A rehabilitation clinic needs a lower limb walking exoskeleton for adults who can still start a step and keep their balance, but are too weak to walk far. It is worn over clothes, helps at both hips and both knees, and runs without a cable to the wall. A therapist walks behind, steadies the wearer, and must be able to lift the device from there and cut the motors' power with one hand. Cutting the power must not lose the controller's data.

The same unit serves several patients a day, so it must adjust by hand to legs of different length and lean. Patients keep their own shoes on. They also sit down and stand up in it. It is used indoors, on level floors. Toes must not drag while a foot is in the air.

| Need | Target or limit |
|---|---|
| Yearly volume | 60 |
| Wearer | up to 100 kg |
| Hip to knee, and knee to ankle | each 380 to 480 mm |
| Breadth of pelvis over clothes | 310 to 410 mm |
| Lean of thigh and of shank | 2° outward to 3° inward |
| Hip movement | 15° back to 95° forward |
| Knee movement | 5° to 95° bent |
| Help at each hip and knee | 24 N m continuous, 54 N m peak, up to 240°/s |
| Ankle movement | 12° up, 20° down |
| Shoe, size 42 | sole 290 mm long, 99 mm wide at the ball, 82 mm at the heel |
| Height added under the shoe | at most 25 mm |
| Stand-out from the side of the pelvis at the hip joint | at most 95 mm |
| Mass with batteries | at most 19.5 kg |
| Therapist's lift | 300 N |
| Running time | 3 h |
| Supply | below 60 V DC |

The designer's answer:

**Where the weight goes**

Nearly 20 kg can't hang on a weak patient. If the legs ended at the shins, some 200 N would rest on shoulders and hips. I carry the frame down to a plate under each shoe, so the device stands on the floor, and so does the wearer. The links then see the device's own weight and the assisting torques. The exception is the ankle's end stop. With 981 N on the ball of the foot, 125 mm ahead of the ankle, it takes 123 N m.

**A drive flat enough for the hip**

The numbers are 54 N m and 240°/s, four times over. A 10:1 gear would need a 5.4 N m motor at every joint, too heavy for a leg. I take a size 17 strain wave set of 100:1, rated 24 N m and 54 N m peak. At 240°/s the joint turns at 40 rpm and the motor at 4,000. At about 70% efficiency the motor gives 0.34 N m continuously and 0.77 N m at peak. A frameless 60 x 10 motor of 0.5 N m and 200 W covers the first, and the second for short times.

The motor could stand on top of the reducer. In its can it is 32.6 mm deep, so on the gear lid, 49.6 mm out, it would end at 82. With 2 mm of cover outside and 13.5 mm of arm, webbing and pad inside, that is 98 mm from the pelvis, and the limit is 95. So the motor goes beside the reducer, 82.1 mm up the link, with a 30 to 30 tooth belt between them. The hip cover then ends 70 mm out. An idler on an eccentric tightens the belt.

One crossed roller bearing, 50 x 80 x 13, carries the output. Two 3 mm dowels on an 86.6 mm circle pass the reducer's reaction into the housing: 54 / (2 x 0.0433) = 624 N each.

The controller must feel what the patient does. I put a steel disc with three hairpin arms between reducer and output, at about 3,000 N m/rad. It twists 54 / 3,000 rad, or 1°, at peak, and absolute encoders on motor and output read that twist. I estimate 760 MPa in it at peak, so it is 42CrMo4 hardened to 47 HRC.

An 8 mm pin at 51 mm radius ends the travel at 21° back and 100° forward in the hip, and at 2° over-straight and 100° bent in the knee. It bears in shallow hollows in the arm's edges, where its lever is 37 mm at worst, so at peak torque it takes 54 / 0.037 = 1.5 kN. The controller stays 3° inside.

**Fitting many patients**

Round telescopic tubes would need a key against twisting. A flat bar, 35 x 15, in a closed channel needs none, and the channel's outer face carries the driver board. The travel is 370 to 490 mm, with 71 mm of bar still in the channel at full length. Clamping levers, one at the thigh and two at the shank, take out the play. An index screw locks the length positively: holes 10 mm apart and two threads 15 mm apart give steps of 5 mm.

Under each pod a fork holds the channel on two pivots. Two M6 clamping levers lock the lean, as screws would need a hex key for every patient. They stand 25 mm from the pivots in 9.1 mm holes, which gives 3° outward and 4° inward, and their hubs hold the handles 3 mm clear of the covers.

At the back, two pelvic arms slide in one crossbeam. The hip planes move from 320 to 460 mm apart. Each pad's face lies 13.5 mm inside its plane, so 293 to 433 mm is left for the pelvis.

**Under the shoe**

I have 25 mm. From the shoe down I use a 3 mm sensing insole, an 8 mm bed, a 5 mm plate and 5 mm of rubber: 21 mm. The bed is the foot of an aluminium stirrup and, level with it, the floor of a printed heel cup.

The stirrup reaches 70 mm ahead of the ankle, so the plate overhangs only 55 mm to the ball: 981 x 55 = 54 N m on a section 111 x 5, or about 117 MPa on average across the width. 7075-T6 yields near 500. The plate stops 64 mm short of the toe, so that the shoe can roll.

A motor at the ankle would add mass where it swings most. Two springs on plungers, 21 mm either side of the axis, do the job. At rates of 17 and 47 N/mm they give 64 x 21² = 28 N m/rad, or 0.5 N m a degree. On a level foot their preloads differ by 121 N, which lifts the toes with 2.5 N m. A 10 mm pin in a slot of the stirrup ends the travel at 15° up and 25° down. It takes the 123 N m at 34 mm radius, 3.6 kN, so the axle's square end carries only the springs' torque.

**Making sixty a year**

That doesn't pay for injection moulds or stamping dies. Most drive and link pieces are turned or milled from 7075. Crossbeam and flat plates in the back are 6061. Leg covers are PA12, sintered and painted, which lets me build screw lugs, cable seats and finger guards into them. The two back shells are large and plain, so they are vacuum-formed ABS. Cuff shells are laser-cut and rolled 6061, 3 mm at the thigh and 4 mm at the shin. Webbing screwed to the frame carries the harness, and the spacer fabric pads only line it.

**Power, and cutting it**

Two 25.55 V packs in series give 51 V, and charge to 57.4 V. Four motors at 9.3 A draw 37 A at peak, under a 40 A main fuse. Each leg draws 18.6 A under its own 20 A fuse. The stop button sits on the back cover, facing the therapist. Each of its two contacts opens one of two switches in series, while the logic stays on: one hand cuts the motors, and the controller keeps its data. Looms cross hip and knee in a loop behind the joint, with 285 and 215 mm of free length, and grommets and clips take the pull off their plugs.

**Putting it together**

Each drive is built as a module: bearing, hub and lid first, then flexspline and spring from the arm's side, then wave generator, motor and belt. Back frame and feet are built apart. Each finished leg slides on to its pelvic arm from the front and is held by a T-slot and one M8 screw, so a leg comes off for service without opening a drive.

**Check against the brief**

- Wearer of 100 kg: the foot plate isn't shown to hold. The sum above leaves out the device's own weight, the peak over the stirrup's 44 mm wide tip, and fatigue, which have to be worked out before release; the stirrup is to be tested. How much of the 123 N m reaches the shin cuff depends on the wearer's calf; to be tested. All of it would be 123 / 0.24 = 510 N on the shortest shank, against the drive's 370 N at peak, so the cuff must be recalculated for that.
- Leg lengths: met, 370 to 490 mm.
- Pelvis: met, 293 to 433 mm.
- Lean: met at the thigh, 3° outward and 4° inward, set by hand. Missed at the shank, whose fork hangs on the thigh: a thigh 3° inward with a shank 2° outward needs 5° at the knee, which gives 3°. The lever holes in the knee's fork must grow to allow 5° either way. Whether the levers hold it with the other foot in the air, and whether the leads behind the knee keep off the handles at full bend, is to be tested.
- Hip and knee movement: the knee's is met inside the controller's limits, 1° to 97°. The hip's limits are 18° back and 97° forward, but at 88° forward the thigh cuff's buckle meets the pelvic webbing. Whether the webbing gives way up to 95° without pressing the buckle into the wearer is to be tested; if not, buckle or webbing must move.
- Torque: met up to 90° of bend on the reducer's ratings, with nothing spare at peak; missed from 90° to 95°, where there is no bending torque. The spring's stress and the motors' heat under the closed covers are to be tested.
- Speed: not shown. The motor's 200 W at 0.5 N m is 3,820 rpm at 48 V, or about 4,060 at 51 V, and I need 4,000. By that sum it falls short below 50 V, so it needs a faster winding, whose current must suit the fuses; to be tested at peak torque and with nearly empty packs.
- Ankle: met, 15° up and 25° down. Toe lift under a real shoe is to be tested.
- Shoe: met. The heel cup is 104 mm wide inside, and the toe is free.
- Height under the shoe: met, 21 mm.
- Stand-out at the hip: met, 83.5 mm. The thigh covers stand 14 mm further out than the hip covers.
- Mass: missed. I estimate 5.6 kg for the back and 8.5 kg a leg, 22.6 kg in all, 3.1 kg over. I see no cheap way to shed that, and gaiters and relays add about 0.6 kg (0.4 and 0.2 by my guess), so I ask the clinic: would 23.2 kg do?
- Therapist's lift: to be tested. The grip is about 0.2 m behind the plate, so 300 N puts 60 N m on posts 135 mm apart, about 440 N each.
- Running time: to be tested. The packs hold 2 x 25.55 x 5.7 = 291 Wh, which allows 97 W on average, and rather less in use, as 57.4 V fills the cells only to 4.1 V.
- Supply: met with full packs, 57.4 V; the rise when the motors brake is to be tested.
- Volume: met in kind, as no piece needs an injection mould or a stamping die; the two back shells need simple forming tools.

Two weak spots remain. The fork under each pod is open, and its gap to the housing closes as the joint bends. Past 90° the drive therefore gives no bending torque, and hands must stay clear when the wearer sits. A stiff rubber gaiter must close each fork but leave the lean's levers free, so that no finger gets in at any angle and the drive can give its torque up to 95°; how it folds at full bend has to be tested. For its folds hip and knee stop at 100°, where 14 mm is left between fork and housing; at 112° it would be only 3 mm. There is also no brake: when power is cut, only the gears' drag slows the joints, and wearer and therapist must hold the stance. In each driver a relay that closes when power goes, even while the turning motor still feeds the driver, must short the motor's phases through resistors, so that the joints give way more slowly. The resistors have to be worked out for a leg caught in mid-step and for a 100 kg wearer halfway into a chair, but within the gears' 54 N m: with the weight some 0.2 m behind the knees, each knee needs 981 x 0.2 / 2 = 98 N m, so wearer and therapist must still hold the rest.

Gaiters and relays aren't in the model that follows yet, and I release it only with both, with the changes named in the check, and once the clinic has accepted the mass.

design.py (build123d, millimetres) builds the pieces and their assembly, and ends with product, the parts list, where each made piece names the folder of its shop programs. Part 1 of 5:

FILE: design.py
"""Lower limb walking exoskeleton: driven hips and knees, sprung ankles, telescopic links, back unit and harness.

Leg pieces are drawn about their joint: X runs up the link, Z outward along the joint's axis, Y forward on the left leg.
Back pieces are drawn as seen from behind: X to the wearer's right, Y up from the hip axis, Z backward from it.
"""
import math
from bisect import bisect
from collections import defaultdict
from dataclasses import dataclass, replace
from functools import cache
from itertools import accumulate

from build123d import *


HIP_X, HIP_Z = 188, 835.4
THIGH, SHANK = 370, 385
LINK_MIN, LINK_MAX = 370, 490
WIDTH_MIN, WIDTH_MAX = 320, 460
HIP_RANGE, KNEE_RANGE, ANKLE_RANGE, TILT_RANGE, SEATED = (-21, 100), (-2, 100), (-25, 15), (-3, 4), 70
POSE = {"left": dict(hip=-15, hip_tilt=3, knee=8, knee_tilt=2, ankle=12),
        "right": dict(hip=31, hip_tilt=0, knee=25, knee_tilt=1, ankle=12)}

# Drive module: levels along the joint's axis and its sizes
ARM_Z, ARM_TOP, SPRING_Z, HUB_Z, BEARING_Z, BEARING_TOP, NUT_TOP = -2, 5, 3, 11, 17, 30, 33.5
HOUSING_Z, TONGUE_TOP, ENCODER_Z, DECK_Z, BOSS_TOP = 7, 15, 20, 24, 32
CUP_Z, CLAMP_Z, CLAMP_TOP, SPLINE_Z, SPLINE_TOP, WAVE_TOP = 15.6, 19.2, 26.2, 37, 43.5, 48.1
LID_FLANGE_TOP, CAN_FLANGE_TOP, LID_TOP, CAP_TOP, TOP_BEARING_Z, NOSE_Z, NECK_TOP = 35.4, 28, 49.6, 51.2, 50.6, 55.6, 56.6
PULLEY_Z, PULLEY_TOP, SHAFT_TOP, SHAFT_FLAT, SET_SCREW_Z = 51.8, 60.4, 60.2, 3.3, 45.8
LOW_BEARING_Z, STACK_Z, STACK_TOP = 22, 29.5, 39.5
SEAT_688, SLIDING_688, SLIDING_685 = 15.99, 16.01, 11.01  # K7 for the ball bearing that locates a shaft, H7 for the one that floats
END_FLOAT, WAVE_ROOM, WAVE_FREE = 0.6, 0.9, 1.3  # room under the floating bearings, and the wave washer's free height
LID_GAP = 0.4  # under the lid's flange, so that its screws clamp the roller bearing's split ring
LID_PIN_D, LID_PIN_L = 3, 10  # two dowels carry the reducer's reaction from the lid into the housing: 620 N each at peak
RETAINER_T, RETAINER_BORE, RETAINER_GROOVE = 0.45, 13.9, (8.35, TOP_BEARING_Z - 0.5, TOP_BEARING_Z)  # spiral retaining ring for a 16 bore; its groove's radius, from, to
PILOT_PLAY = 0.005  # on the radius, at each of the four pilots between circular spline and flexspline
PIN_FIT, SHIM_T = 0.02, 0.2  # dowel holes are reamed so much under size; friction shim
MOTOR_X, PULLEY_TEETH, BELT_PITCH, BELT_W, BELT_T, RATIO = 82.1, 30, 3, 6, 1.2, 100
BELT_Z, IDLER_R, IDLER_W, IDLER_BORE, IDLER_THROW = (PULLEY_Z + PULLEY_TOP) / 2, 12, 7, 9, 2  # ball bearing 609; it tightens belts 254.5 to 255.6 long
HOUSING_R, HOUSING_HALF, HOUSING_END, BOSS_R = 50, 41, 118, 46.5
TONGUE_START, TONGUE_HALF = 54, 21
CAN_R, CAN_FLANGE_R, LEAD_Z = 33, 40, 43.5
HOUSING_WALL, LEAD_WINDOW, POCKET_TOP = 2.5, 32, 21  # the encoders' lead comes up through the deck beside the motor can
READER_X, READER_TOP = 43.5, 12
STOP_R, STOP_ANGLE, STOP_D, STOP_Z, STOP_SEAT, GUARD_T = 51, 36, 8, 0, 1, 1.5
ARM_R, TAB_R, ARM_FLOOR = 42, 53, 1
SPRING_R, SPRING_RADII, SPRING_ARMS, SPRING_SLOT = 35 - PILOT_PLAY, (12, 15.2, 17.8, 22.2, 24.8, 28), 3, 3.2
SPRING_ARCS = ((0, 88), (23, 120), (0, 98))  # inner, middle and outer slot
OUTPUT_R, CUP_PILOT_R = 31.5, 5.5 - PILOT_PLAY

# Knuckle and length slide
PIVOT, TILT_CLAMP = (-72, 17), (-94, 29)  # X and Z
CHEEK_TOP, CHEEK_IN, CHEEK_OUT, ARM_END = -62, 27.55, 35.4, -76
CHANNEL_TOP, CHANNEL_END, CHANNEL_HALF, WEB_TOP, HEAD_TOP = -61, HOUSING_END - LINK_MIN, 27.5, 27, 35
BAR_Z, BAR_TOP, BAR_HALF, BAR_SLOT, SLIDE_PLAY = 8, 23, 17.5, 18, 0.1
WALL_Y, WALL_Z, PLATE_T = 22.5, 15.5, 3  # middle of the channel's walls
STOP_PIN_X, LEVER_XS, CUFF_XS, CUFF_PITCH = -222, (-205, -236), (-130, -236), 20
SLOT_R, BLOCK_T = 6.5, 12
BLOCK_LOW, BLOCK_HIGH = LEVER_XS[1] - SLOT_R - 0.5, LEVER_XS[0] + SLOT_R + 0.5  # a block in the bar's slot backs both levers
LEVER_STUD, LONG_LEVER_STUD = 30, 40  # the handles swing clear of covers and plates
INDEX_XS, INDEX_PITCH, INDEX_D, INDEX_POINT = (-191, -176), 10, 4, 3  # the index screw's second hole gives the steps between
BRACKET_Z, BRACKET_TOP, BRACKET_W, BRACKET_FOOT, BRACKET_T, BRACKET_CHEEK, BRACKET_BEND = -5, 22, 32, 54, 5, 4, 4
BRACKET_IN = CHANNEL_HALF + SLIDE_PLAY / 2
BRACKET_OUT = BRACKET_IN + BRACKET_CHEEK
RIVET_XS, RIVET_YS = (-20, 0, 20), (-7, 13)
DRIVER_X, DRIVER_Z, DRIVER_SIZE, BOARD_T = -168, 31, (120, 64), 1.6
DRIVER_SOCKETS = {"supply": (31, -8), "motor": (9, 2), "encoder": (14, -26), "onward": (-50, 1), "foot": (-50, -20)}
BRIDGE_XS, BRIDGE_Y = (-13, 9, 31), 16  # the power transistors, over the thermal pad
PANEL_LOW, PANEL_TOP, PANEL_T, PANEL_GAP, PANEL_GROMMET_Z, PANEL_SLOT = -230.5, -106, 1.5, 0.6, 56.5, (62, 34, 9)  # slot: Z, length, width

# Ankle and foot
ANKLE_HALF, ANKLE_R, ANKLE_BOSS_Z, ANKLE_BOSS_HALF, SEAT_X, SEAT_END, SEAT_HALF = 35, 20, 1.1, 13, 56, 70, 12
ROCKER_Z, ROCKER_T, LOBE_R, AXLE_R, AXLE_SQUARE, AXLE_FLANGE = 25.1, 14, 6, 7.49, 10, 3
ANKLE_PIN_R, ANKLE_PIN_D, ANKLE_PIN_Z = 34, 10, -8  # the stop takes 120 N m, the wearer's whole weight on the ball of the foot
ANKLE_SPRINGS = {"Front": dict(wire=2.8, outer=20, active_coils=7, free_length=55.5, ends="closed"),  # together 0.5 N m a degree,
                 "Rear": dict(wire=3.5, outer=20, active_coils=7, free_length=52, ends="closed")}  # and 2.6 N m that lift the toes of a level foot
ANKLE_SPRING_Y, ANKLE_SPRING_Z, SPRING_SEAT, PLUNGER_NOSE, PLUNGER_HEAD, PLUNGER_END, PLUNGER_R = 21, 34.8, 58, 4, 6, 42, 5.5
GUIDE_D, GUIDE_L, BUSH_D, BUSH_L, BUSH_SPAN = 6, 50, 8, 10, 22  # each plunger slides on a hardened pin, in two wrapped bushes 6 x 8 x 10
PLUNGER_XS = {which: LOBE_R + side * ANKLE_SPRING_Y * math.sin(math.radians(POSE["left"]["ankle"])) for which, side in (("Front", 1), ("Rear", -1))}
SPRING_FITTED = {which: round(SPRING_SEAT - PLUNGER_HEAD - x, 2) for which, x in PLUNGER_XS.items()}
STIRRUP_Z, STIRRUP_TOP, STIRRUP_T, STIRRUP_HALF, STIRRUP_FRONT, STIRRUP_HEAD, STIRRUP_BEND = -12, 0, 7, 24, 45, (-20, 45), 8.5
SHOE_X, FOOT_Z = -80, -67  # underside of the shoe, middle of the foot
INSOLE_T, BED_T, FOOT_T, TREAD_T = 3, 8, 5, 5  # from the shoe down: insole, the bed of stirrup and heel cup, foot plate, tread
BED_X = SHOE_X - INSOLE_T - BED_T
SOLE_X = BED_X - FOOT_T
SHOE_HEEL, SHOE_BALL, SHOE_TOE = -70, 125, 220  # size 42
TOE_STRAP_HALF, TOE_BAR, TOE_STRAP_LIFT, TREAD_GROOVES = 50, 4, 1.5, (-36, 36, 56, 76, 96, 116)
FOOT_HALF, BED_HALF, FOOT_END, STIRRUP_TIP = TOE_STRAP_HALF + 1.5 + TOE_BAR, 46, 156, 70
FOOT_EDGE = [(-76, BED_HALF, 44), (16, BED_HALF, 60), (60, FOOT_HALF, 50), (FOOT_END, FOOT_HALF, 16)]
FOOT_WINDOWS, WINDOW_W, WINDOW_PITCH = ((-54, 22, 3), (137, 26, 4)), 14, 19  # X, length and count, for lightness
STIRRUP_SOLE = [(-STIRRUP_HALF, -FOOT_Z, 0), (-STIRRUP_HALF, -10, 8), (STIRRUP_TIP, -24, 8), (STIRRUP_TIP, 20, 8), (STIRRUP_FRONT, 38, 16), (STIRRUP_FRONT, -FOOT_Z, 0)]

# Pelvis and back unit
RAIL_X, RAIL_H, RAIL_Z, RAIL_T, RAIL_FRONT, RAIL_INNER_END = 137, 30, -7, 15, 22, 30
DEPTH_Y, DEPTH_STEP, BELT_SCREW_YS = -7.5, 15, (-50, -85)
HIP_PLATE_Z, HIP_PLATE_TOP, HOOK_Z, HOOK_TOP, HOOK_REACH, HOOK_WALL, GROOVE_END = 4, 18, 0, 3, 2.5, 4, -40
BEAM_HALF, BEAM_H, BEAM_Z, BEAM_BACK, BEAM_PLATE_TOP = 140, 52, 140, 162, RAIL_X + 54
WIDTH_STOP_X, WIDTH_LEVER_XS = 100, (85, 125)
BACK_LOW, BACK_HIGH, BACK_HALF, BACK_CORNER = 232, 554, 119, 42
TUB_Z, TUB_RIM, BACK_COVER_Z, SHELL_T, SHELL_DRAFT, SEAM = 129, 180, 208, 3, 4, 0.6
TUB_SEAT = TUB_Z - 0.1  # the formed floor stays thicker than the walls
BACK_PLATE_Z, SPINE_HALF, LUMBAR_T = TUB_Z + SHELL_T, 48, 10
POST_IN, POST_OUT, POST_H, POST_TOP, POST_YS = 86, 121, 18, 178, (303, 438)
HANDLE_D, HANDLE_WALL, HANDLE_R, HANDLE_START, HANDLE_LEG, HANDLE_REACH, HANDLE_DROOP, HANDLE_RAKE = 20, 2, 50, 136, 56, 80, 16, 80  # round tube
PACK_SIZE, PACK_X, PACK_Y, TRAY_T, FOAM_T, FOAM_GAP = (72, 138, 44), 44, 334, 2, 3, 2
CONTROLLER_Y, CONTROLLER_SIZE, POWER_SIZE, STANDOFF_H = 462, (110, 70), (150, 64), 8
CONTROLLER_SOCKETS = {"link": (0, -27), "stop": (-30, 27)}
POWER_SOCKETS = {"left pack": (-32, -12), "right pack": (-13, -12), "fuse": (9, -12), "link": (0, 16), "switch": (-8, 26), "left": (-48, 19), "right": (48, 19), "charge": (-50, -20)}
STOP_BUTTON, POWER_BUTTON = (-30, 512), (30, 512)

# Covers: rows of X, rear edge, front edge, rim, crown, fullness
COVER_T, SLEEVE_T, SLEEVE_GAP, RIM_Z, POST_D = 2, 1.8, 0.5, 24.5, 8
HIP_ROWS = [(-51, -51, 51, RIM_Z, 66.5, 2.5), (22, -52, 49, RIM_Z, 68.5, 2.7), (55, -53, 46, RIM_Z, 70, 3), (82, -54, 46, RIM_Z, 68, 3),
            (100, -62, 45, 16, 64, 3.2), (120, -76, 44, 9, 53, 3.4), (140, -89, 35, 9, 38, 3.4), (158, -99, 24, 9, 28, 3.4), (175, -102, 16, 9, 26, 3.4)]
THIGH_SECTION, SHANK_SECTION = (-46, 46, RIM_Z, 84, 3.6), (-43, 43, RIM_Z, 82, 3.6)
THIGH_ROWS = [(-244, *THIGH_SECTION), (-150, *THIGH_SECTION), (-56, *THIGH_SECTION)]
SHANK_ROWS = [(-274, *SHANK_SECTION), (-160, *SHANK_SECTION), (-57, -44, 44, RIM_Z, 83, 3.6)]
KNEE_ROWS = [(-51, -51, 51, RIM_Z, 73, 2.6), (18, -48.5, 51, RIM_Z, 77.5, 2.75), (42, -44.5, 50, RIM_Z, 82, 3.1), (66, -44.5, 48, RIM_Z, 84, 3.5), (88, *THIGH_SECTION), (102, *THIGH_SECTION)]
ANKLE_ROWS = [(-36, -39, 39, RIM_Z, 73, 3.6), (15, -42, 42, RIM_Z, 79, 3.6), (40, *SHANK_SECTION), (54, *SHANK_SECTION)]
KNEE_SLOPE = 0.25
HIP_SEAM, HIP_NOTCH = ((122, 6), (84, 52), 2, 0.8), (138, 163, -120, -76, 5)  # a seam from the recess down the front flank (ends, width, depth), and the notch that the loom turns down in
THIGH_SLEEVE, SHANK_SLEEVE = (95, 261, 110), (46, 262, 66)  # from, to, foot of the slot
READING_NOTCH, TICK_STEP = 18, 5
GROMMETS, GROMMET_D, GROMMET_GRIP = {"drive": (MOTOR_X, -53, LEAD_Z + 2.5), "link": (-88, -43, PANEL_GROMMET_Z)}, 20, 8
DRIVE_COLLAR = (2.7, 2.5)  # wall, and length behind the grip: it stands out of the cover, so that the leads have room to bend
ENCODER_LEAD_Z, KNEE_LOOM_Z = LEAD_Z - 4.2, LEAD_Z + 7.8  # in the slot of a drive's grommet, under and over the motor's lead
SLEEVE_GROMMET, HOOD_R, HOOD_TOP, HOOD_END = (HOUSING_END, 18, 64), 17.5, 64.5, 68  # the knee's loom is gripped before it passes the hooded pulley
CABLE_LOOPS = {"hip": (285, 22, (45, 90, 135)), "knee": (215, 40, (45, 135))}  # free length between the grommets for the whole range, inward lean, stations along it
CLIP_X, CLIP_REACH, CLIP_T, LOOM_D = 120, 11, 1.2, 6
WAIST_ROWS = [(-148, 88, 192, BEAM_BACK + PLATE_T, 238, 3), (0, 86, 194, BEAM_BACK + PLATE_T, 245, 3), (148, 88, 192, BEAM_BACK + PLATE_T, 238, 3)]
CHARGE_SOCKET, SOCKET_WALL = (-148.5, 138, 200), 3  # GX12 panel socket
WAIST_ENTRY, ENTRY_R = (0, 198, 181), 5.3  # the sealed entry of the leads from the back unit
ENTRY_LEADS = {"link": (4, 0), "right pack": (5, 90), "left pack": (5, 180), "switch": (2, 270)}  # diameter, and angle in the seal
WAIST_FLANGE, EAVE_HALF, EAVE_Z, DRAIN_X = (138.5, 92, 187, 20), 76, BEAM_BACK - 2, 20

# Cuffs and harness
PAD_T, WEB_T, BELT_WEB_W, STRAP_W, NARROW_W = 5, 1.5, 50, 38, 25  # pads are one layer of spacer fabric, without binding
BAR_T, BAR_RUN, TAIL_BEND, TAPE_T = 4, 8, 13, 1  # a strap goes round a bar so thick, and its tail lies back on hook and loop tape
CUFF_START, CUFF_FLAT, BUCKLE_FLAT, BUCKLE_RIVET, BUCKLE_FLOOR, STRAP_RIVET, STRAP_LAP = -12, 30, 46, 26, 3, -27, 12
WEB_HOLE, SPACER_HOLE, HEAD_HOLE, WEB_SQUEEZED = 4.3, 8.2, 13, 1
HEEL_T, HEEL_CENTRE, HEEL_FRONT, HEEL_EAR, HEEL_HIGH = 3, -20, 90, 60, 83
BED_GAP, BED_SKIN, BED_RIB, RIB_PITCH = 0.4, 1.8, 1.5, 12
HEEL_R, INSTEP_AT, INSTEP_LEAN = STIRRUP_Z - HEEL_T - FOOT_Z, (-68, 64), 22  # X and Y of the instep buckle
STRAP_BUCKLE, BELT_BUCKLE, BUCKLE_BAR, LOCK_BAR = 49, 86, 4, 7  # lengths, width of their bars, and where a ladder lock's bar begins
CUFFS = {"Upper": (68, 55, CUFF_XS[0]), "Lower": (66, 40, CUFF_XS[1]), "Shin": (48, 62, CUFF_XS[0])}  # radius, turn to the buckle, X
CUFF_TS, CUFF_TAILS = {"Upper": 3, "Lower": 3, "Shin": 4}, {"Upper": 170, "Lower": 170, "Shin": 140}
KEEPERS = {"Upper": 160, "Lower": 175}  # from the buckle to the loop that keeps the tail down
HARNESS_Y, CHEST_Y, BELLY_Y, PELVIS_Y, WAIST_HALF = TUB_Z - PAD_T, -107, -124, -112, 166
SHOULDER_SLOPE, CHEST_STRAP_H, BELT_H, PELVIC_STRAP_H = 15, 487, 233, 106
SHOULDER_AT, SHOULDER_SCREWS = (90, HARNESS_Y - WEB_T - PAD_T, 452), [(16, -14), (35, -14)]  # the screws along and across the strap
BELT_R, BELT_BACK_H, BELT_SCREW_X = 100, BELT_H + 56, 57
BELT_PAD_W, BELT_RISE, BELT_TAIL, BELT_LAP = 70, (85, 250), 100, 30

UP, DOWN = (0, 0, 1), (0, 0, -1)
FLOOR = (Align.CENTER, Align.CENTER, Align.MIN)
PITCH = {2.5: 0.45, 3: 0.5, 4: 0.7, 5: 0.8, 6: 1, 8: 1.25}
DRILL_POINTS = {"drill": 118, "tap": 140, "ream": 140}


def polar(r, angle, x=0):
    return x + r * math.cos(math.radians(angle)), r * math.sin(math.radians(angle))


def circle_of(d, count, first=0):
    return [polar(d / 2, first + 360 * k / count) for k in range(count)]


def pairs(xs, y):
    return [(x, side * y) for x in xs for side in (1, -1)]


def level(points, z):
    return [(x, y, z) for x, y in points]


# Hole patterns
OUTPUT_BOLTS, CUP_BOLTS, SPLINE_BOLTS, LID_BOLTS = circle_of(2 * OUTPUT_R, 6, 30), circle_of(19, 6), circle_of(54, 12), circle_of(86.6, 6, 30)
IDLER_BOLT, CLOCK_PIN, BEARING_CAP_BOLTS = LID_BOLTS[-1], [(OUTPUT_R, 0)], circle_of(54, 4, 45)
LID_PINS = circle_of(86.6, 2)
CAN_BOLTS = [polar(36.5, angle) for angle in (55, 125, 235, 305)]
TONGUE_BOLTS = pairs((MOTOR_X - 20, MOTOR_X + 20), 12)
ENCODER_BOLTS, READER_BOLTS = pairs([MOTOR_X], 15), pairs([READER_X], 9)
POD_BOLTS, SLEEVE_BOLTS = pairs([53], 36), pairs([112], 34)
CAP_BOLTS, ANKLE_SLEEVE_BOLTS = pairs([36], 36), pairs([108], 30.5)
LINK_COVER_BOLTS, GUIDE_POST = pairs([-81], WALL_Y), (-235, 0)
SLIDE_PLATE_BOLTS, DRIVER_BOLTS = pairs((-102, -165, -215), WALL_Y), pairs((DRIVER_X + 55, DRIVER_X - 29), WALL_Y)
AXLE_BOLTS, STIRRUP_BOLTS = circle_of(25, 4, 45), [(y, z) for y in (-16, 2) for z in (-44, -68)]
HEEL_RIVETS, HEEL_BOLTS = pairs([-45], 11), pairs((-34, 104), 39)
SPINE_BOLTS = [(x, RAIL_X + y) for x, y in pairs((-34, 34), 20.5)]
BEAM_PLATE_BOLTS = [(x, RAIL_X + y) for x, y in pairs((-134, -105, -52, 52, 105, 134), 20.5)]
CLIP_BOLTS = [(side * CLIP_X, BEAM_PLATE_BOLTS[1][1]) for side in (-1, 1)]
LOOM_Y, LOOM_Z = CLIP_BOLTS[0][1] + CLIP_REACH, BEAM_BACK + PLATE_T + CLIP_T + LOOM_D / 2
WAIST_BOLTS = [(x, RAIL_X + y) for x, y in pairs((-112, 112), 34)]
POWER_BOLTS, CONTROLLER_BOLTS = pairs((-69, 0, 69), 27), pairs((-49, 49), 29)
POST_BOLT_XS, HANDLE_BOLT_ZS, HANDLE_HOLE = (91, 101), (150, 168), 6.6
TRAY_BOLTS = pairs([0], PACK_SIZE[1] / 2 + 8)
HARNESS_BOLTS = [(side * at.X, at.Y) for side in (1, -1)
                 for at in (Vector(BELT_SCREW_X, BELT_BACK_H), *[Vector(SHOULDER_AT[::2]) + Vector(z, s).rotate(Axis.Z, -SHOULDER_SLOPE) for s, z in SHOULDER_SCREWS])]
BACK_COVER_BOLTS = [(-76, 256), (76, 256), (-72, 518), (72, 518)]


@dataclass(frozen=True)
class Holes:
    """Like holes: their mouths, the way in, size and depth. kind: drill, flat, ream, tap, chamfer or seat (bored)."""
    at: list
    along: tuple
    d: float
    depth: float
    kind: str = "drill"
    blind: bool = False
    sink: float = 0  # diameter of the countersink or lead-in
    counterbore: tuple = ()

    @property
    def pitch(self):
        return PITCH[self.d] if self.kind == "tap" else 0

    @property
    def core(self):
        """A stock drill, which leaves a reamer 0.2 or 0.25."""
        if self.kind == "ream":
            return round(round(self.d, 1) - (0.25 if self.d > 13 else 0.2), 2)
        return round(self.d - self.pitch, 2)

    @property
    def drilled(self):
        return self.depth + (1 if self.kind == "ream" else 2 * self.pitch) * self.blind

    def profile(self):
        r, core = self.d / 2, self.core / 2
        mouth = [(self.sink / 2, 0), (r, self.sink / 2 - r)] if self.sink else [(r, 0)]
        if self.counterbore:
            mouth = [(self.counterbore[0] / 2, 0), (self.counterbore[0] / 2, self.counterbore[1]), (r, self.counterbore[1])]
        run_out = [(core, self.depth), (core, self.drilled)] if self.drilled > self.depth else []
        point = core / math.tan(math.radians(DRILL_POINTS[self.kind] / 2)) if self.blind and self.kind in DRILL_POINTS else 0
        return [(0, 0), *mouth, (r, self.depth), *run_out, (0, self.drilled + point)]


def turned(profile):
    """A solid of revolution about Z from (radius, z) corners."""
    with BuildPart() as part:
        with BuildSketch(Plane.XZ):
            with BuildLine():
                Polyline(*profile, close=True)
            make_face()
        revolve(axis=Axis.Z)
    return part.part


def ring(bore, outside, z0, z1):
    return turned([(bore / 2, z0), (outside / 2, z0), (outside / 2, z1), (bore / 2, z1)])


def drills(table):
    """What a table of holes takes away."""
    return [Plane(origin=at, z_dir=holes.along).location * turned(holes.profile()) for holes in table for at in holes.at]


def outline(corners):
    """A face through (x, y, corner radius)."""
    with BuildSketch() as sketch:
        with BuildLine():
            points = [c[:2] for c in corners]
            clockwise = sum(a[0] * b[1] - a[1] * b[0] for a, b in zip(points, points[1:] + points[:1])) < 0
            Polyline(*(points[::-1] if clockwise else points), close=True)
        make_face()
        for x, y, r in corners:
            if r:
                fillet(sketch.vertices().sort_by_distance((x, y, 0))[0], r)
    return sketch.sketch


def oblong(x0, x1, y0, y1, r=0):
    return outline([(x0, y0, r), (x1, y0, r), (x1, y1, r), (x0, y1, r)])


def symmetric(half):
    """Corners on the +Y side, followed by their mirror images."""
    return [*half, *[(x, -y, r) for x, y, r in half[::-1]]]


def slab(face, z0, z1, plane=Plane.XY):
    """A sketch extruded between two levels."""
    with BuildPart() as part:
        with BuildSketch(plane.offset(z0)):
            add(face)
        extrude(amount=z1 - z0)
    return part.part


def mirrored(piece, plane=Plane.XZ):
    with BuildPart() as part:
        add(piece)
        mirror(about=plane, mode=Mode.REPLACE)
    return part.part


def both_walls(points, half, *sizes, **more):
    """The same holes at (X, Z) from the front and from the rear."""
    return [Holes([(x, side * half, z) for x, z in points], (0, -side, 0), *sizes, **more) for side in (1, -1)]


# ======== Drive module ========
TONGUE_THREADS = Holes(level(TONGUE_BOLTS, TONGUE_TOP), UP, 6, DECK_Z - TONGUE_TOP, "tap")
TONGUE_HOLES = Holes(level(TONGUE_BOLTS, BAR_Z), UP, 6.6, TONGUE_TOP - BAR_Z, sink=13.5)
HOUSING_HOLES = [
    Holes([(0, 0, BOSS_TOP)], DOWN, 80, BOSS_TOP - BEARING_Z, "seat", True, 81),  # crossed roller bearing, H7
    Holes([(0, 0, BEARING_Z)], DOWN, 73.6, BEARING_Z - HOUSING_Z, "seat"),
    Holes([(MOTOR_X, 0, LOW_BEARING_Z + 5)], DOWN, SLIDING_688, 5 + WAVE_ROOM, "seat", True, 16.8),
    Holes([(MOTOR_X, 0, LOW_BEARING_Z + 5)], DOWN, 13, LOW_BEARING_Z + 5 - ENCODER_Z),
    Holes(level(LID_BOLTS, BOSS_TOP), DOWN, 3, 9, "tap", True),
    Holes(level(LID_PINS, BOSS_TOP), DOWN, LID_PIN_D - PIN_FIT, BOSS_TOP - LID_FLANGE_TOP + LID_PIN_L, "ream", True, LID_PIN_D + 0.6),
    Holes([(MOTOR_X + x, y, DECK_Z) for x, y in CAN_BOLTS], DOWN, 3, 7, "tap", True),
    Holes(level([polar(STOP_R, side * STOP_ANGLE) for side in (1, -1)], HOUSING_Z), UP, STOP_D - PIN_FIT, DECK_Z - HOUSING_Z, "ream", sink=STOP_D + 0.8),
    Holes(level(POD_BOLTS + SLEEVE_BOLTS, HOUSING_Z), UP, 3.4, DECK_Z - HOUSING_Z, counterbore=(6.2, 6)),
    Holes(level(ENCODER_BOLTS, ENCODER_Z), UP, 2.5, DECK_Z - ENCODER_Z, "tap"),
    Holes(level(READER_BOLTS, TONGUE_TOP), UP, 2.5, 6, "tap", True),
    TONGUE_THREADS]


def tongue_pocket(start):
    return slab(oblong(start, HOUSING_END + 10, -TONGUE_HALF, TONGUE_HALF, 6.5), HOUSING_Z, TONGUE_TOP)


def tongue_window():
    return oblong(MOTOR_X - 11, MOTOR_X + 11, -11, 11, 7)


def lead_window(side):
    """It lets the lead's plug through."""
    return MOTOR_X - 6, MOTOR_X + 6, side * LEAD_WINDOW, side * (HOUSING_HALF - HOUSING_WALL)


def make_lead_grommet():
    """Lines the window in the deck, with an ear under it at each end."""
    x0, x1, y0, y1 = lead_window(1)
    length, width = x1 - x0, y1 - y0
    with BuildPart() as liner:
        with BuildSketch():
            RectangleRounded(length + 0.2, width + 0.2, 3.1)
        extrude(amount=DECK_Z - POCKET_TOP)
        with BuildSketch():
            RectangleRounded(length + 5, width, 3)
            Rectangle(length / 2, width, mode=Mode.SUBTRACT)
        extrude(amount=-1)
        with BuildSketch():
            RectangleRounded(length - 1.4, width - 1.4, 2.3)
        extrude(amount=DECK_Z - POCKET_TOP, both=True, mode=Mode.SUBTRACT)
    return liner.part


def make_drive_housing():
    with BuildPart() as housing:
        with BuildSketch(Plane.XY.offset(HOUSING_Z)) as plan:
            Circle(HOUSING_R)
            add(oblong(0, HOUSING_END, -HOUSING_HALF, HOUSING_HALF, 6))
            fillet(plan.vertices().filter_by_position(Axis.X, 20, 40), 20)
        extrude(amount=DECK_Z - HOUSING_Z)
        with Locations((0, 0, DECK_Z)):
            Cylinder(BOSS_R, BOSS_TOP - DECK_Z, align=FLOOR)
        with Locations((MOTOR_X, 0, 0)):
            add(ring(58.6, 62.9, DECK_Z, DECK_Z + 1.8))  # pilot of the motor can
            add(ring(13, 22, DECK_Z, LOW_BEARING_Z + 5))
        Cylinder(39, HUB_Z + 0.5, align=FLOOR, mode=Mode.SUBTRACT)  # room for the encoder ring
        add(tongue_pocket(TONGUE_START - 0.5), mode=Mode.SUBTRACT)
        with BuildSketch(Plane.XY.offset(HOUSING_Z)) as hollow:  # for lightness, as are the side pockets
            Circle(HOUSING_R - HOUSING_WALL)
            add(oblong(28, HOUSING_R, -HOUSING_R, HOUSING_R), mode=Mode.SUBTRACT)
            fillet(hollow.vertices().group_by(Axis.X)[-1], 6.5)
        extrude(amount=HUB_Z + 0.5 - HOUSING_Z, mode=Mode.SUBTRACT)
        for side in (1, -1):
            walls = side * (TONGUE_HALF + 3), side * (HOUSING_HALF - HOUSING_WALL)
            add(slab(oblong(TONGUE_START + 4, HOUSING_END - 11, *walls, 6.5), HOUSING_Z, TONGUE_TOP - 0.5), mode=Mode.SUBTRACT)
            add(slab(oblong(MOTOR_X - 17, MOTOR_X + 17, *walls, 6.5), HOUSING_Z, POCKET_TOP), mode=Mode.SUBTRACT)
            add(slab(oblong(*lead_window(side), 3), POCKET_TOP, DECK_Z), mode=Mode.SUBTRACT)
        add(slab(oblong(READER_X - 5.5, TONGUE_START + 5, -14, 14, 3), HOUSING_Z, TONGUE_TOP), mode=Mode.SUBTRACT)
        with BuildSketch(Plane.XY.offset(HOUSING_Z)):  # motor encoder's pocket and the ways of both encoder leads
            add(oblong(MOTOR_X - 8, MOTOR_X + 8, -20, 20, 3))
            add(oblong(MOTOR_X - 3, MOTOR_X + 3, -LEAD_WINDOW, LEAD_WINDOW))
            add(oblong(READER_X + 3, MOTOR_X, -3, 3, 2.8))
        extrude(amount=ENCODER_Z - HOUSING_Z, mode=Mode.SUBTRACT)
        add(drills(HOUSING_HOLES), mode=Mode.SUBTRACT)
    return housing.part


SEAL_GROOVE = (35.5, 12.6, 14.75)  # radius, from, to
OUTPUT_HUB = [(35.3, 5.2), (36.2, 5.2), (36.48, 5.5), (36.48, SEAL_GROOVE[1]), SEAL_GROOVE[:2], SEAL_GROOVE[::2], (36.48, SEAL_GROOVE[2]), (36.48, 16), (36, 16.5), (28, 16.5),
              (28, BEARING_Z), (25, BEARING_Z), (25, NUT_TOP - 0.7), (24.3, NUT_TOP), (22.9, NUT_TOP), (22.4, NUT_TOP - 0.5), (22.4, HUB_Z + 0.5), (SPRING_RADII[-1], HUB_Z + 0.5), (SPRING_RADII[-1], HUB_Z), (35, HUB_Z), (35, 5.5)]
OUTPUT_HUB_HOLES = [Holes(level(OUTPUT_BOLTS, HUB_Z), UP, 4, 5.5, "tap"), Holes(level(CLOCK_PIN, HUB_Z), UP, 3 - PIN_FIT, 5.5, "ream", sink=3.6)]
HUB_THREAD = dict(d=50, pitch=1, start=NUT_TOP, end=BEARING_TOP - 1.5)
BEARING_NUT = [(25, BEARING_TOP), (29.7, BEARING_TOP), (30, BEARING_TOP + 0.3), (30, NUT_TOP - 0.3), (29.7, NUT_TOP), (25, NUT_TOP)]
BEARING_NUT_HOLES = [Holes(level(circle_of(55.4, 2), NUT_TOP), DOWN, 2, NUT_TOP - BEARING_TOP)]  # for a pin spanner
PILOT_SEAT_Z = CLAMP_TOP - 5 - END_FLOAT
CLAMP_RING = [(4.2, CLAMP_Z - 1.6), (5.2, CLAMP_Z - 1.6), (5.48, CLAMP_Z - 1.3), (5.48, CLAMP_Z), (13, CLAMP_Z), (13.5, CLAMP_Z + 0.5), (13.5, CLAMP_TOP - 0.3), (13.2, CLAMP_TOP),
              (6, CLAMP_TOP), (SLIDING_685 / 2, CLAMP_TOP - 0.5), (SLIDING_685 / 2, PILOT_SEAT_Z), (4.2, PILOT_SEAT_Z)]
CLAMP_RING_HOLES = [Holes(level(CUP_BOLTS, CLAMP_TOP), DOWN, 3.4, CLAMP_TOP - CLAMP_Z)]
BEARING_NECK = [(10, CAP_TOP), (10, NECK_TOP - 0.3), (9.7, NECK_TOP), (6.8, NECK_TOP), (6.8, NOSE_Z), (SEAT_688 / 2, NOSE_Z), (SEAT_688 / 2, WAVE_TOP + 0.9), (8.3, WAVE_TOP + 0.6)]
LID_BORE_R, LID_GROOVE = 22.5, (35.5, 37.7, 1.15)  # the wave generator passes the bore; radii and depth of the O-ring's groove
GEAR_LID = [(33.5, BEARING_TOP), (39.6, BEARING_TOP), (40 - PILOT_PLAY, BEARING_TOP + 0.4), (40 - PILOT_PLAY, BOSS_TOP + LID_GAP), (BOSS_R, BOSS_TOP + LID_GAP),
            (BOSS_R, LID_FLANGE_TOP - 0.3), (BOSS_R - 0.3, LID_FLANGE_TOP), (34, LID_FLANGE_TOP), (34, LID_TOP - 3), (31, LID_TOP), (LID_BORE_R, LID_TOP), (LID_BORE_R, SPLINE_TOP),
            (30 + PILOT_PLAY, SPLINE_TOP), (30 + PILOT_PLAY, SPLINE_TOP - 3.5), (31, SPLINE_TOP - 4.5), (31, BEARING_TOP + 1.2), (33.5, BEARING_TOP + 1.2)]
GEAR_LID_HOLES = [Holes(level(LID_BOLTS, LID_FLANGE_TOP), DOWN, 3.4, LID_FLANGE_TOP - BOSS_TOP - LID_GAP), Holes(level(SPLINE_BOLTS + BEARING_CAP_BOLTS, LID_TOP), DOWN, 3, LID_TOP - SPLINE_TOP, "tap")]
LID_PIN_HOLES = [Holes(level(LID_PINS, BOSS_TOP + LID_GAP), UP, LID_PIN_D + PIN_FIT, LID_FLANGE_TOP - BOSS_TOP - LID_GAP, "ream", sink=LID_PIN_D + 0.6)]
BEARING_CAP = [(20, LID_TOP - 3), (LID_BORE_R - 0.5, LID_TOP - 3), (LID_BORE_R - PILOT_PLAY, LID_TOP - 2.5), (LID_BORE_R - PILOT_PLAY, LID_TOP), (30.5, LID_TOP), (30.5, CAP_TOP - 0.3), (30.2, CAP_TOP),
               *BEARING_NECK, (20, WAVE_TOP + 0.6)]
BEARING_CAP_HOLES = [Holes(level(BEARING_CAP_BOLTS, CAP_TOP), DOWN, 3.4, CAP_TOP - LID_TOP)]
MOTOR_CAN = [(31.8, DECK_Z), (CAN_FLANGE_R, DECK_Z), (CAN_FLANGE_R, CAN_FLANGE_TOP), (CAN_R, CAN_FLANGE_TOP), (CAN_R, CAP_TOP - 3), (CAN_R - 3, CAP_TOP), *BEARING_NECK,
             (28.8, WAVE_TOP + 0.6), (28.8, STACK_TOP), (30.03, STACK_TOP), (30.03, DECK_Z + 2.5), (30.5, DECK_Z + 2), (31.5, DECK_Z + 2), (31.5, DECK_Z + 0.3)]
MOTOR_CAN_HOLES = [Holes(level(CAN_BOLTS, CAN_FLANGE_TOP), DOWN, 3.4, CAN_FLANGE_TOP - DECK_Z), Holes([(0, -CAN_R, LEAD_Z)], (0, 1, 0), 6, 5)]
SHAFT_END = [(4, SHAFT_TOP - 0.3), (3.7, SHAFT_TOP), (0, SHAFT_TOP)]
INPUT_SHAFT = [(0, CLAMP_TOP - 5), (2.2, CLAMP_TOP - 5), (2.5, CLAMP_TOP - 4.7), (2.5, CLAMP_TOP), (3.4, CLAMP_TOP), (3.4, SPLINE_Z - 2), (5.5, SPLINE_Z - 2), (5.5, SPLINE_Z), (4, SPLINE_Z), *SHAFT_END]
ROTOR_SHAFT = [(0, LOW_BEARING_Z), (3.7, LOW_BEARING_Z), (4, LOW_BEARING_Z + 0.3), (4, LOW_BEARING_Z + 5), (5.2, LOW_BEARING_Z + 5), (5.2, 28), (16, 28), (16.48, 28.5), (16.48, STACK_TOP + 2),
               (18, STACK_TOP + 2), (18, 43), (5.2, 43), (5.2, TOP_BEARING_Z), (4, TOP_BEARING_Z), *SHAFT_END]
INPUT_SHAFT_HOLES = [Holes([(0, 0, SHAFT_TOP)], DOWN, 3, 8, "tap", True)]
ROTOR_SHAFT_HOLES = [*INPUT_SHAFT_HOLES, Holes([(0, 0, LOW_BEARING_Z)], UP, 5.05, 2, "flat", True), Holes(level(circle_of(22, 6), 43), DOWN, 7, 15)]
INPUT_FLAT_Z, ROTOR_FLAT_Z = SET_SCREW_Z - 2, NOSE_Z
IDLER_Z, IDLER_TOP = BELT_Z - IDLER_W / 2, BELT_Z + IDLER_W / 2
IDLER_POST_R, IDLER_SEAT_R = 6.5, IDLER_BORE / 2 - 0.01
IDLER_POST = [(0, LID_FLANGE_TOP), (IDLER_POST_R - 0.3, LID_FLANGE_TOP), (IDLER_POST_R, LID_FLANGE_TOP + 0.3), (IDLER_POST_R, IDLER_Z), (IDLER_SEAT_R, IDLER_Z),
              (IDLER_SEAT_R, IDLER_TOP - 0.3), (IDLER_SEAT_R - 0.3, IDLER_TOP), (0, IDLER_TOP)]
IDLER_POST_HOLES = [Holes([(-IDLER_THROW, 0, IDLER_TOP)], DOWN, 3.2, IDLER_TOP - LID_FLANGE_TOP),
                    *[Holes([(*polar(IDLER_POST_R, turn), LEAD_Z)], (*polar(-1, turn), 0), 2.5, 3.2, blind=True) for turn in (0, 120, 240)]]


def drilled(profile, holes, flat=()):
    """A turned piece with its holes; flat: distance from the axis, and the level that it starts at."""
    with BuildPart() as part:
        add(turned(profile))
        if flat:
            add(slab(oblong(flat[0], 10, -10, 10), flat[1], SHAFT_TOP), mode=Mode.SUBTRACT)
        add(drills(holes), mode=Mode.SUBTRACT)
    return part.part


def make_output_hub():
    return drilled(OUTPUT_HUB, OUTPUT_HUB_HOLES)


def make_bearing_nut():
    return drilled(BEARING_NUT, BEARING_NUT_HOLES)


def make_clamp_ring():
    return drilled(CLAMP_RING, CLAMP_RING_HOLES)


def make_gear_lid():
    with BuildPart() as lid:
        add(drilled(GEAR_LID, GEAR_LID_HOLES + LID_PIN_HOLES))
        add(ring(2 * LID_GROOVE[0], 2 * LID_GROOVE[1], BEARING_TOP, BEARING_TOP + LID_GROOVE[2]), mode=Mode.SUBTRACT)
    return lid.part


def make_bearing_cap():
    """Its bearing lies between the lip and a retaining ring, and takes the wave generator's thrust of 64 N either way."""
    with BuildPart() as cap:
        add(drilled(BEARING_CAP, BEARING_CAP_HOLES))
        add(ring(0, 2 * RETAINER_GROOVE[0], *RETAINER_GROOVE[1:]), mode=Mode.SUBTRACT)
    return cap.part


def make_retaining_ring():
    """One turn of flat wire without lugs: it touches only the bearing's outer ring."""
    with BuildPart() as retainer:
        add(ring(RETAINER_BORE, 2 * RETAINER_GROOVE[0], 0, RETAINER_T))
        add(slab(oblong(0, RETAINER_BORE, -1.5, 1.5), 0, RETAINER_T), mode=Mode.SUBTRACT)
    return retainer.part


def make_input_shaft():
    return drilled(INPUT_SHAFT, INPUT_SHAFT_HOLES, (SHAFT_FLAT, INPUT_FLAT_Z))


def make_rotor_shaft():
    return drilled(ROTOR_SHAFT, ROTOR_SHAFT_HOLES, (SHAFT_FLAT, ROTOR_FLAT_Z))


def make_idler_post():
    """An eccentric on one of the lid's screws: it is turned with a pin in one of its three side holes until the belt is taut, and then clamped."""
    return drilled(IDLER_POST, IDLER_POST_HOLES)


def make_friction_shim():
    return drilled([(5.6, 0), (13, 0), (13, SHIM_T), (5.6, SHIM_T)], [Holes(level(CUP_BOLTS, 0), UP, 3.5, SHIM_T)])


def make_motor_can():
    with BuildPart() as can:
        add(drilled(MOTOR_CAN, MOTOR_CAN_HOLES))
        Box(2 * CAN_R + 1, 2 * CAN_R + 1, NECK_TOP, align=FLOOR, mode=Mode.INTERSECT)  # flats on the flange
    return can.part


SHIM_Z = CUP_Z - SHIM_T  # over the friction shim, six M3 carry 100 N m
SPRING_BOSS_R = 13.6
SPRING_DISC = [(4, SPRING_Z), (SPRING_R - 0.4, SPRING_Z), (SPRING_R, SPRING_Z + 0.4), (SPRING_R, HUB_Z - 0.4), (SPRING_R - 0.4, HUB_Z), (SPRING_BOSS_R, HUB_Z), (SPRING_BOSS_R, SHIM_Z),
               (CUP_PILOT_R, SHIM_Z), (CUP_PILOT_R, CUP_Z + 1.3), (5.1, CUP_Z + 1.7), (4, CUP_Z + 1.7)]
SPRING_SLOT_DEPTH = HUB_Z - SPRING_Z + 0.5
SERIES_SPRING_HOLES = [Holes(level(CUP_BOLTS, SHIM_Z), DOWN, 3, 6.5, "tap", True), Holes(level(OUTPUT_BOLTS, SPRING_Z), UP, 4.3, HUB_Z - SPRING_Z), Holes(level(CLOCK_PIN, HUB_Z), DOWN, 3.1, HUB_Z - SPRING_Z, sink=3.8)]


def make_series_spring():
    """Torsion disc of 3000 N m a radian: three hairpin arms between the rim and a boss for the flexspline, with 340 MPa at rated torque and 760 at peak.
    Its slots are milled, not wire-cut"""
    slots = [((a + b) / 2, b - a) for a, b in zip(SPRING_RADII[::2], SPRING_RADII[1::2])]
    inner, outer = slots[0][0], slots[-1][0]
    with BuildPart() as spring:
        add(drilled(SPRING_DISC, SERIES_SPRING_HOLES))
        with BuildSketch(Plane.XY.offset(SPRING_Z)):
            for turn in range(0, 360, 360 // SPRING_ARMS):
                for (r, width), (start, end) in zip(slots, SPRING_ARCS):
                    SlotArc(Edge.make_circle(r, start_angle=turn + start, end_angle=turn + end), width)
                with Locations(polar((inner + outer) / 2, turn)):
                    Rectangle(outer - inner, SPRING_SLOT, rotation=turn)
        extrude(amount=SPRING_SLOT_DEPTH, mode=Mode.SUBTRACT)
    return spring.part


TILT_ARM = math.dist(PIVOT, TILT_CLAMP)
TILT_HOLE = round(6 + TILT_ARM * math.radians(TILT_RANGE[1] - TILT_RANGE[0]), 1)  # the clamping lever's play in it is the range
TILT_HOLE_AT = Vector(PIVOT) + (Vector(TILT_CLAMP) - Vector(PIVOT)).rotate(Axis.Z, sum(TILT_RANGE) / 2)
ARM_HOLES = [Holes(level(OUTPUT_BOLTS, ARM_Z), UP, 4.5, SPRING_Z - ARM_Z, sink=9 - 2 * ARM_Z), Holes(level(CLOCK_PIN, SPRING_Z), DOWN, 3.1, SPRING_Z - ARM_Z),
             Holes([(PIVOT[0], CHEEK_OUT, PIVOT[1])], (0, -1, 0), 8, 2 * CHEEK_OUT, "ream", sink=8.8),
             Holes([(PIVOT[0], -CHEEK_OUT, PIVOT[1])], (0, 1, 0), 8, 1, "chamfer", sink=8.8),
             *both_walls([(TILT_HOLE_AT.X, TILT_HOLE_AT.Y)], CHEEK_OUT, TILT_HOLE, CHEEK_OUT - CHEEK_IN)]
CHEEK = [(CHEEK_TOP, ARM_Z, 0), (CHEEK_TOP, 24, 9), (-90, 38, 9), (-103, 38, 8), (-103, 22, 9), (-82, ARM_Z, 0)]


def output_arm(span):
    """At each end of the joint's range the stop pin lies in a hollow: in the tab when extended, in the neck when flexed."""
    stops = [polar(STOP_R, STOP_ANGLE + end) for end in span]
    tab, neck = [y - STOP_D / 2 + STOP_SEAT for _, y in stops]
    with BuildPart() as arm:
        with BuildSketch(Plane.XY.offset(ARM_Z)) as plan:
            add(oblong(0, TAB_R, -tab, tab))
            Circle(TAB_R, mode=Mode.INTERSECT)
            Circle(ARM_R)
            add(outline(symmetric([(0, neck, 0), (-54, neck, 7), (CHEEK_TOP, CHEEK_OUT, 0), (ARM_END, CHEEK_OUT, 0)])))
            fillet([v for v in plan.vertices() if abs(math.hypot(v.X, v.Y) - ARM_R) < 0.01 and abs(v.Y) > 1], 3.5)
            with Locations(*[(x, side * (y + 0.25)) for x, y in stops for side in (1, -1)]):
                Circle(STOP_D / 2 + 0.25, mode=Mode.SUBTRACT)
        extrude(amount=ARM_TOP - ARM_Z)
        with BuildSketch(Plane.XY.offset(ARM_Z)) as guard:  # keeps fingers and clothes out of the stop
            Circle(TAB_R)
            add(oblong(CHEEK_TOP, 0, -CHEEK_OUT, CHEEK_OUT))
            fillet(guard.vertices().filter_by_position(Axis.X, -TAB_R, -1), 12)
        extrude(amount=GUARD_T)
        add(ring(0, 2 * SPRING_R + 0.06, SPRING_Z, ARM_TOP), mode=Mode.SUBTRACT)  # seat of the spring's rim
        add(ring(0, 2 * SPRING_RADII[-2] + 2, ARM_FLOOR, SPRING_Z), mode=Mode.SUBTRACT)  # clear of its arms
        for side in (1, -1):
            add(slab(outline(CHEEK), side * CHEEK_IN, side * CHEEK_OUT, Plane.XZ))
        add(slab(oblong(CHEEK[-1][0], ARM_END, -CHEEK_IN, CHEEK_IN), ARM_Z, ARM_TOP))
        add(slab(oblong(-110, ARM_END, -CHEEK_IN, CHEEK_IN, 6), ARM_Z, ARM_TOP), mode=Mode.SUBTRACT)
        add(drills(ARM_HOLES), mode=Mode.SUBTRACT)
    return arm.part


def make_hip_arm():
    return output_arm(HIP_RANGE)


def make_knee_arm():
    return output_arm(KNEE_RANGE)

def make_circular_spline():
    """Strain wave cup set, size 17."""
    return drilled([(21.63, SPLINE_Z), (30, SPLINE_Z), (30, SPLINE_TOP - 0.6), (29.4, SPLINE_TOP), (21.63, SPLINE_TOP)], [Holes(level(SPLINE_BOLTS, SPLINE_Z), UP, 3.5, SPLINE_TOP - SPLINE_Z)])


def make_flexspline():
    cup = [(5.5, CUP_Z), (13.6, CUP_Z), (13.6, 15.9), (19.4, 15.9), (21.2, 17.7), (21.2, SPLINE_Z - 0.5), (21.44, SPLINE_Z), (21.44, SPLINE_TOP), (20.66, SPLINE_TOP),
           (20.66, 17.9), (19.1, 16.4), (13.6, 16.4), (13.6, CLAMP_Z), (5.5, CLAMP_Z)]
    return drilled(cup, [Holes(level(CUP_BOLTS, CUP_Z), UP, 3.5, CLAMP_Z - CUP_Z)])


def make_wave_generator():
    plug = [(4, SPLINE_Z), (20.5, SPLINE_Z), (20.5, 43.2), (18.9, 43.2), (18.9, 41), (16.5, 41), (16.5, 43.2), (9.4, 43.2), (9.4, WAVE_TOP), (4, WAVE_TOP)]
    return drilled(plug, [Holes([(9.4, 0, SET_SCREW_Z)], (-1, 0, 0), 3, 7), Holes([(0, -9.4, SET_SCREW_Z)], (0, 1, 0), 3, 7)])


def make_roller_outer_ring():
    """Crossed roller bearing 50 x 80 x 13."""
    return turned([(32.4, 0), (39.4, 0), (40, 0.6), (40, 12.4), (39.4, 13), (32.4, 13), (32.4, 10), (35.9, 6.5), (32.4, 3)])


def make_roller_inner_ring():
    return turned([(25, 0.6), (25.6, 0), (31.9, 0), (31.9, 3), (32.15, 3), (35.65, 6.5), (32.15, 10), (31.9, 10), (31.9, 13), (25.6, 13), (25, 12.4)])


def ball_ring(seat, race, width=5):
    """One ring of a miniature ball bearing, from the diameter that it sits on to its race. The balls are drawn as a ridge on the inner ring"""
    a, b, middle, edge = seat / 2, race / 2, width / 2, math.copysign(0.2, race - seat)
    return turned([(a + edge, 0), (b, 0), (b, middle - 1), (b + 0.5, middle), (b, middle + 1), (b, width), (a + edge, width), (a, width - 0.2), (a, 0.2)])


def make_wave_washer():
    """Drawn at its free height: it sits 0.4 lower, and preloads the rotor's bearings with 20 N."""
    wave = (WAVE_FREE - 0.2) / 2
    rims = [Edge.make_spline([(*polar(r, turn), wave + polar(wave, 3 * turn)[0]) for turn in range(0, 360, 10)], periodic=True) for r in (6.4, 7.8)]
    with BuildPart() as washer:
        extrude(Face.make_surface_from_curves(*rims), 0.2, dir=UP)
    return washer.part


def make_stator():
    """Frameless motor 60 x 10: stack, end windings and Hall board."""
    return turned([(21.5, STACK_Z), (22.8, STACK_Z), (22.8, 26.3), (24.1, 25), (26.9, 25), (28.2, 26.3), (28.2, STACK_Z), (30, STACK_Z), (30, STACK_TOP), (28.2, STACK_TOP),
                   (28.2, 42.7), (27.5, 44), (27.5, 45.2), (21.9, 45.2), (21.9, 44), (22.8, 44), (22.8, STACK_TOP), (21.5, STACK_TOP)])


def make_rotor():
    return ring(33, 41.8, STACK_Z - 2, STACK_TOP + 2)


PULLEY_R = PULLEY_TEETH * BELT_PITCH / (2 * math.pi) - 0.38  # over the teeth, HTD 3M


def make_pulley():
    with BuildPart() as pulley:
        with BuildSketch(Plane.XY.offset(PULLEY_Z)):
            Circle(PULLEY_R)
            with PolarLocations(PULLEY_R - 0.3, PULLEY_TEETH):
                Circle(0.95, mode=Mode.SUBTRACT)
        extrude(amount=PULLEY_TOP - PULLEY_Z)
        with Locations((0, 0, PULLEY_Z), (0, 0, PULLEY_TOP - 0.8)):
            Cylinder(16, 0.8, align=FLOOR)
        add(turned([(0, PULLEY_Z), (10.6, PULLEY_Z), (10.6, NECK_TOP + 0.5), (5.2, NECK_TOP + 0.5), (5.2, NOSE_Z), (0, NOSE_Z)]), mode=Mode.SUBTRACT)
        with BuildSketch(Plane.XY.offset(NOSE_Z)):  # bore with a flat
            Circle(4.01)
            add(oblong(SHAFT_FLAT + 0.02, 5, -5, 5), mode=Mode.SUBTRACT)
        extrude(amount=PULLEY_TOP - NOSE_Z, mode=Mode.SUBTRACT)
    return pulley.part


def make_belt():
    """Drawn about its middle plane, round both pulleys and behind the idler. Its teeth are left off"""
    x, y, across = IDLER_BOLT[0] + IDLER_THROW, -IDLER_BOLT[1], PULLEY_R + BELT_T + IDLER_R
    runs = [math.sqrt(a * a + y * y - across ** 2) for a in (x, MOTOR_X - x)]
    turns = [math.degrees(math.atan2(across, run) - math.atan2(y, a)) for a, run in zip((x, MOTOR_X - x), runs)]
    track = (MOTOR_X, (PULLEY_R, 180 + turns[0]), runs[0], (IDLER_R + BELT_T, -sum(turns)), runs[1], (PULLEY_R, 180 + turns[1]))
    with BuildPart() as belt:
        with BuildSketch(), Locations(Pos(MOTOR_X, PULLEY_R) * Rot(0, 0, 180)):
            for lift, mode in ((BELT_T, Mode.ADD), (0, Mode.SUBTRACT)):
                add(Face(Wire(trace(track, 0, run_of(track), lift))), mode=mode)
        extrude(amount=BELT_W / 2, both=True)
    return belt.part


def make_motor_encoder():
    with BuildPart() as encoder:
        add(slab(oblong(MOTOR_X - 7, MOTOR_X + 7, -19, 19, 3), ENCODER_Z - BOARD_T, ENCODER_Z))
        with Locations((MOTOR_X, 0, ENCODER_Z)):
            Box(5, 5, 1, align=FLOOR)
        add(slab(oblong(MOTOR_X - 6, MOTOR_X + 6, -8, 8), TONGUE_TOP + 0.4, ENCODER_Z - BOARD_T))  # sockets
        add(drills([Holes(level(ENCODER_BOLTS, ENCODER_Z), DOWN, 2.7, BOARD_T)]), mode=Mode.SUBTRACT)
    return encoder.part


def make_encoder_reader():
    with BuildPart() as reader:
        add(slab(oblong(READER_X - 5, READER_X + 4, -13, 13, 3), READER_TOP, TONGUE_TOP))
        add(slab(oblong(READER_X - 5, READER_X + 4, -5.5, 5.5), HOUSING_Z + 0.2, READER_TOP))
        add(drills([Holes(level(READER_BOLTS, READER_TOP), UP, 2.7, TONGUE_TOP - READER_TOP)]), mode=Mode.SUBTRACT)
    return reader.part


def make_o_ring():
    with BuildPart() as seal:
        Torus(36.25, 0.75)
    return seal.part


# ======== Links ========
CUFF_BOLT_XS = [x + side * CUFF_PITCH / 2 for x in CUFF_XS for side in (1, -1)]
CHANNEL_WALL = CHANNEL_HALF - BAR_HALF
CHANNEL_HOLES = [
    Holes(level(SLIDE_PLATE_BOLTS, BAR_Z), UP, 4, 9, "tap", True),
    Holes(level(LINK_COVER_BOLTS, BAR_Z), UP, 3.4, WEB_TOP - BAR_Z, counterbore=(6.2, 4)),
    Holes([(*GUIDE_POST, WEB_TOP)], DOWN, 3.4, WEB_TOP - BAR_TOP),
    Holes([(STOP_PIN_X, 0, WEB_TOP)], DOWN, 5 - PIN_FIT, WEB_TOP - BAR_TOP, "ream", sink=5.6),
    Holes(level(DRIVER_BOLTS, DRIVER_Z), DOWN, 3, 7.5, "tap", True),
    *both_walls([PIVOT], CHANNEL_HALF, 6, CHANNEL_WALL, "tap"),
    *both_walls([TILT_CLAMP], CHANNEL_HALF, 6, 13, "tap", True),
    *both_walls([(x, WALL_Z) for x in LEVER_XS], CHANNEL_HALF, 8, CHANNEL_WALL, "tap"),
    *both_walls([(x, WALL_Z) for x in INDEX_XS], CHANNEL_HALF, 6, CHANNEL_WALL, "tap"),
    *both_walls([(x, WALL_Z) for x in CUFF_BOLT_XS], CHANNEL_HALF, 5, CHANNEL_WALL, "tap")]


def make_link_channel():
    with BuildPart() as channel:
        add(slab(oblong(CHANNEL_END, CHANNEL_TOP, -CHANNEL_HALF, CHANNEL_HALF, 2), BAR_Z, WEB_TOP))
        add([slab(oblong(TILT_CLAMP[0] - 6, TILT_CLAMP[0] + 6, side * 10, side * CHANNEL_HALF), WEB_TOP, HEAD_TOP) for side in (1, -1)])
        with Locations(*level(DRIVER_BOLTS, WEB_TOP)):
            Cylinder(3.2, DRIVER_Z - WEB_TOP, align=FLOOR)
        add(slab(oblong(CHANNEL_END, CHANNEL_TOP, -BAR_HALF, BAR_HALF), BAR_Z, BAR_TOP + SLIDE_PLAY), mode=Mode.SUBTRACT)
        add(drills(CHANNEL_HOLES), mode=Mode.SUBTRACT)
    return channel.part


BAR_EDGE = BAR_HALF - SLIDE_PLAY / 2


def index_holes(s):
    """In the rear edge only: the levers bear on a plain face."""
    return Holes([(length + INDEX_XS[0], -s * BAR_EDGE, WALL_Z) for length in range(LINK_MIN, LINK_MAX + 1, INDEX_PITCH)], (0, s, 0), INDEX_D + 0.1, INDEX_POINT + 1, blind=True)


def slide_bar(s):
    """Drawn about the knee or ankle that it carries. The upper end of its slot is the pull-out stop."""
    half, tongue = BAR_EDGE, TONGUE_HALF - 0.03
    plan = symmetric([(TONGUE_START, tongue, 7), (HOUSING_END - 10, tongue, 10), (HOUSING_END - 2, half, 7), (LINK_MIN + CHANNEL_TOP, half, 2)])
    with BuildPart() as bar:
        add(slab(outline(plan), BAR_Z, BAR_TOP))
        add(slab(oblong(0, HOUSING_END, -TONGUE_HALF, TONGUE_HALF), TONGUE_TOP, BAR_TOP), mode=Mode.SUBTRACT)
        add(slab(oblong(LINK_MIN + BLOCK_LOW - 0.5, LINK_MAX + BLOCK_HIGH, -BAR_SLOT / 2, BAR_SLOT / 2, SLOT_R), BAR_Z, BAR_TOP), mode=Mode.SUBTRACT)
        add(slab(tongue_window(), BAR_Z + 1.5, TONGUE_TOP), mode=Mode.SUBTRACT)  # for lightness
        add(drills([TONGUE_HOLES, index_holes(s)]), mode=Mode.SUBTRACT)
    return bar.part


def make_left_slide_bar():
    return slide_bar(1)


def make_right_slide_bar():
    return slide_bar(-1)


SLIDE_BLOCK_HOLES = [Holes([(x, 0, BAR_Z + BLOCK_T)], DOWN, d, BLOCK_T) for x, d in ((GUIDE_POST[0], 3.4), (STOP_PIN_X, 5.3), (STOP_PIN_X + 11, 10))]


def make_slide_block():
    """Fills the slot's width and floats on the stop pin: the levers' 2.8 kN each go straight through rail, block and rail into the channel's rear wall."""
    half = BAR_SLOT / 2 - 0.03
    with BuildPart() as block:
        add(slab(oblong(BLOCK_LOW, BLOCK_HIGH, -half, half, SLOT_R), BAR_Z, BAR_Z + BLOCK_T))
        add(drills(SLIDE_BLOCK_HOLES), mode=Mode.SUBTRACT)
    return block.part
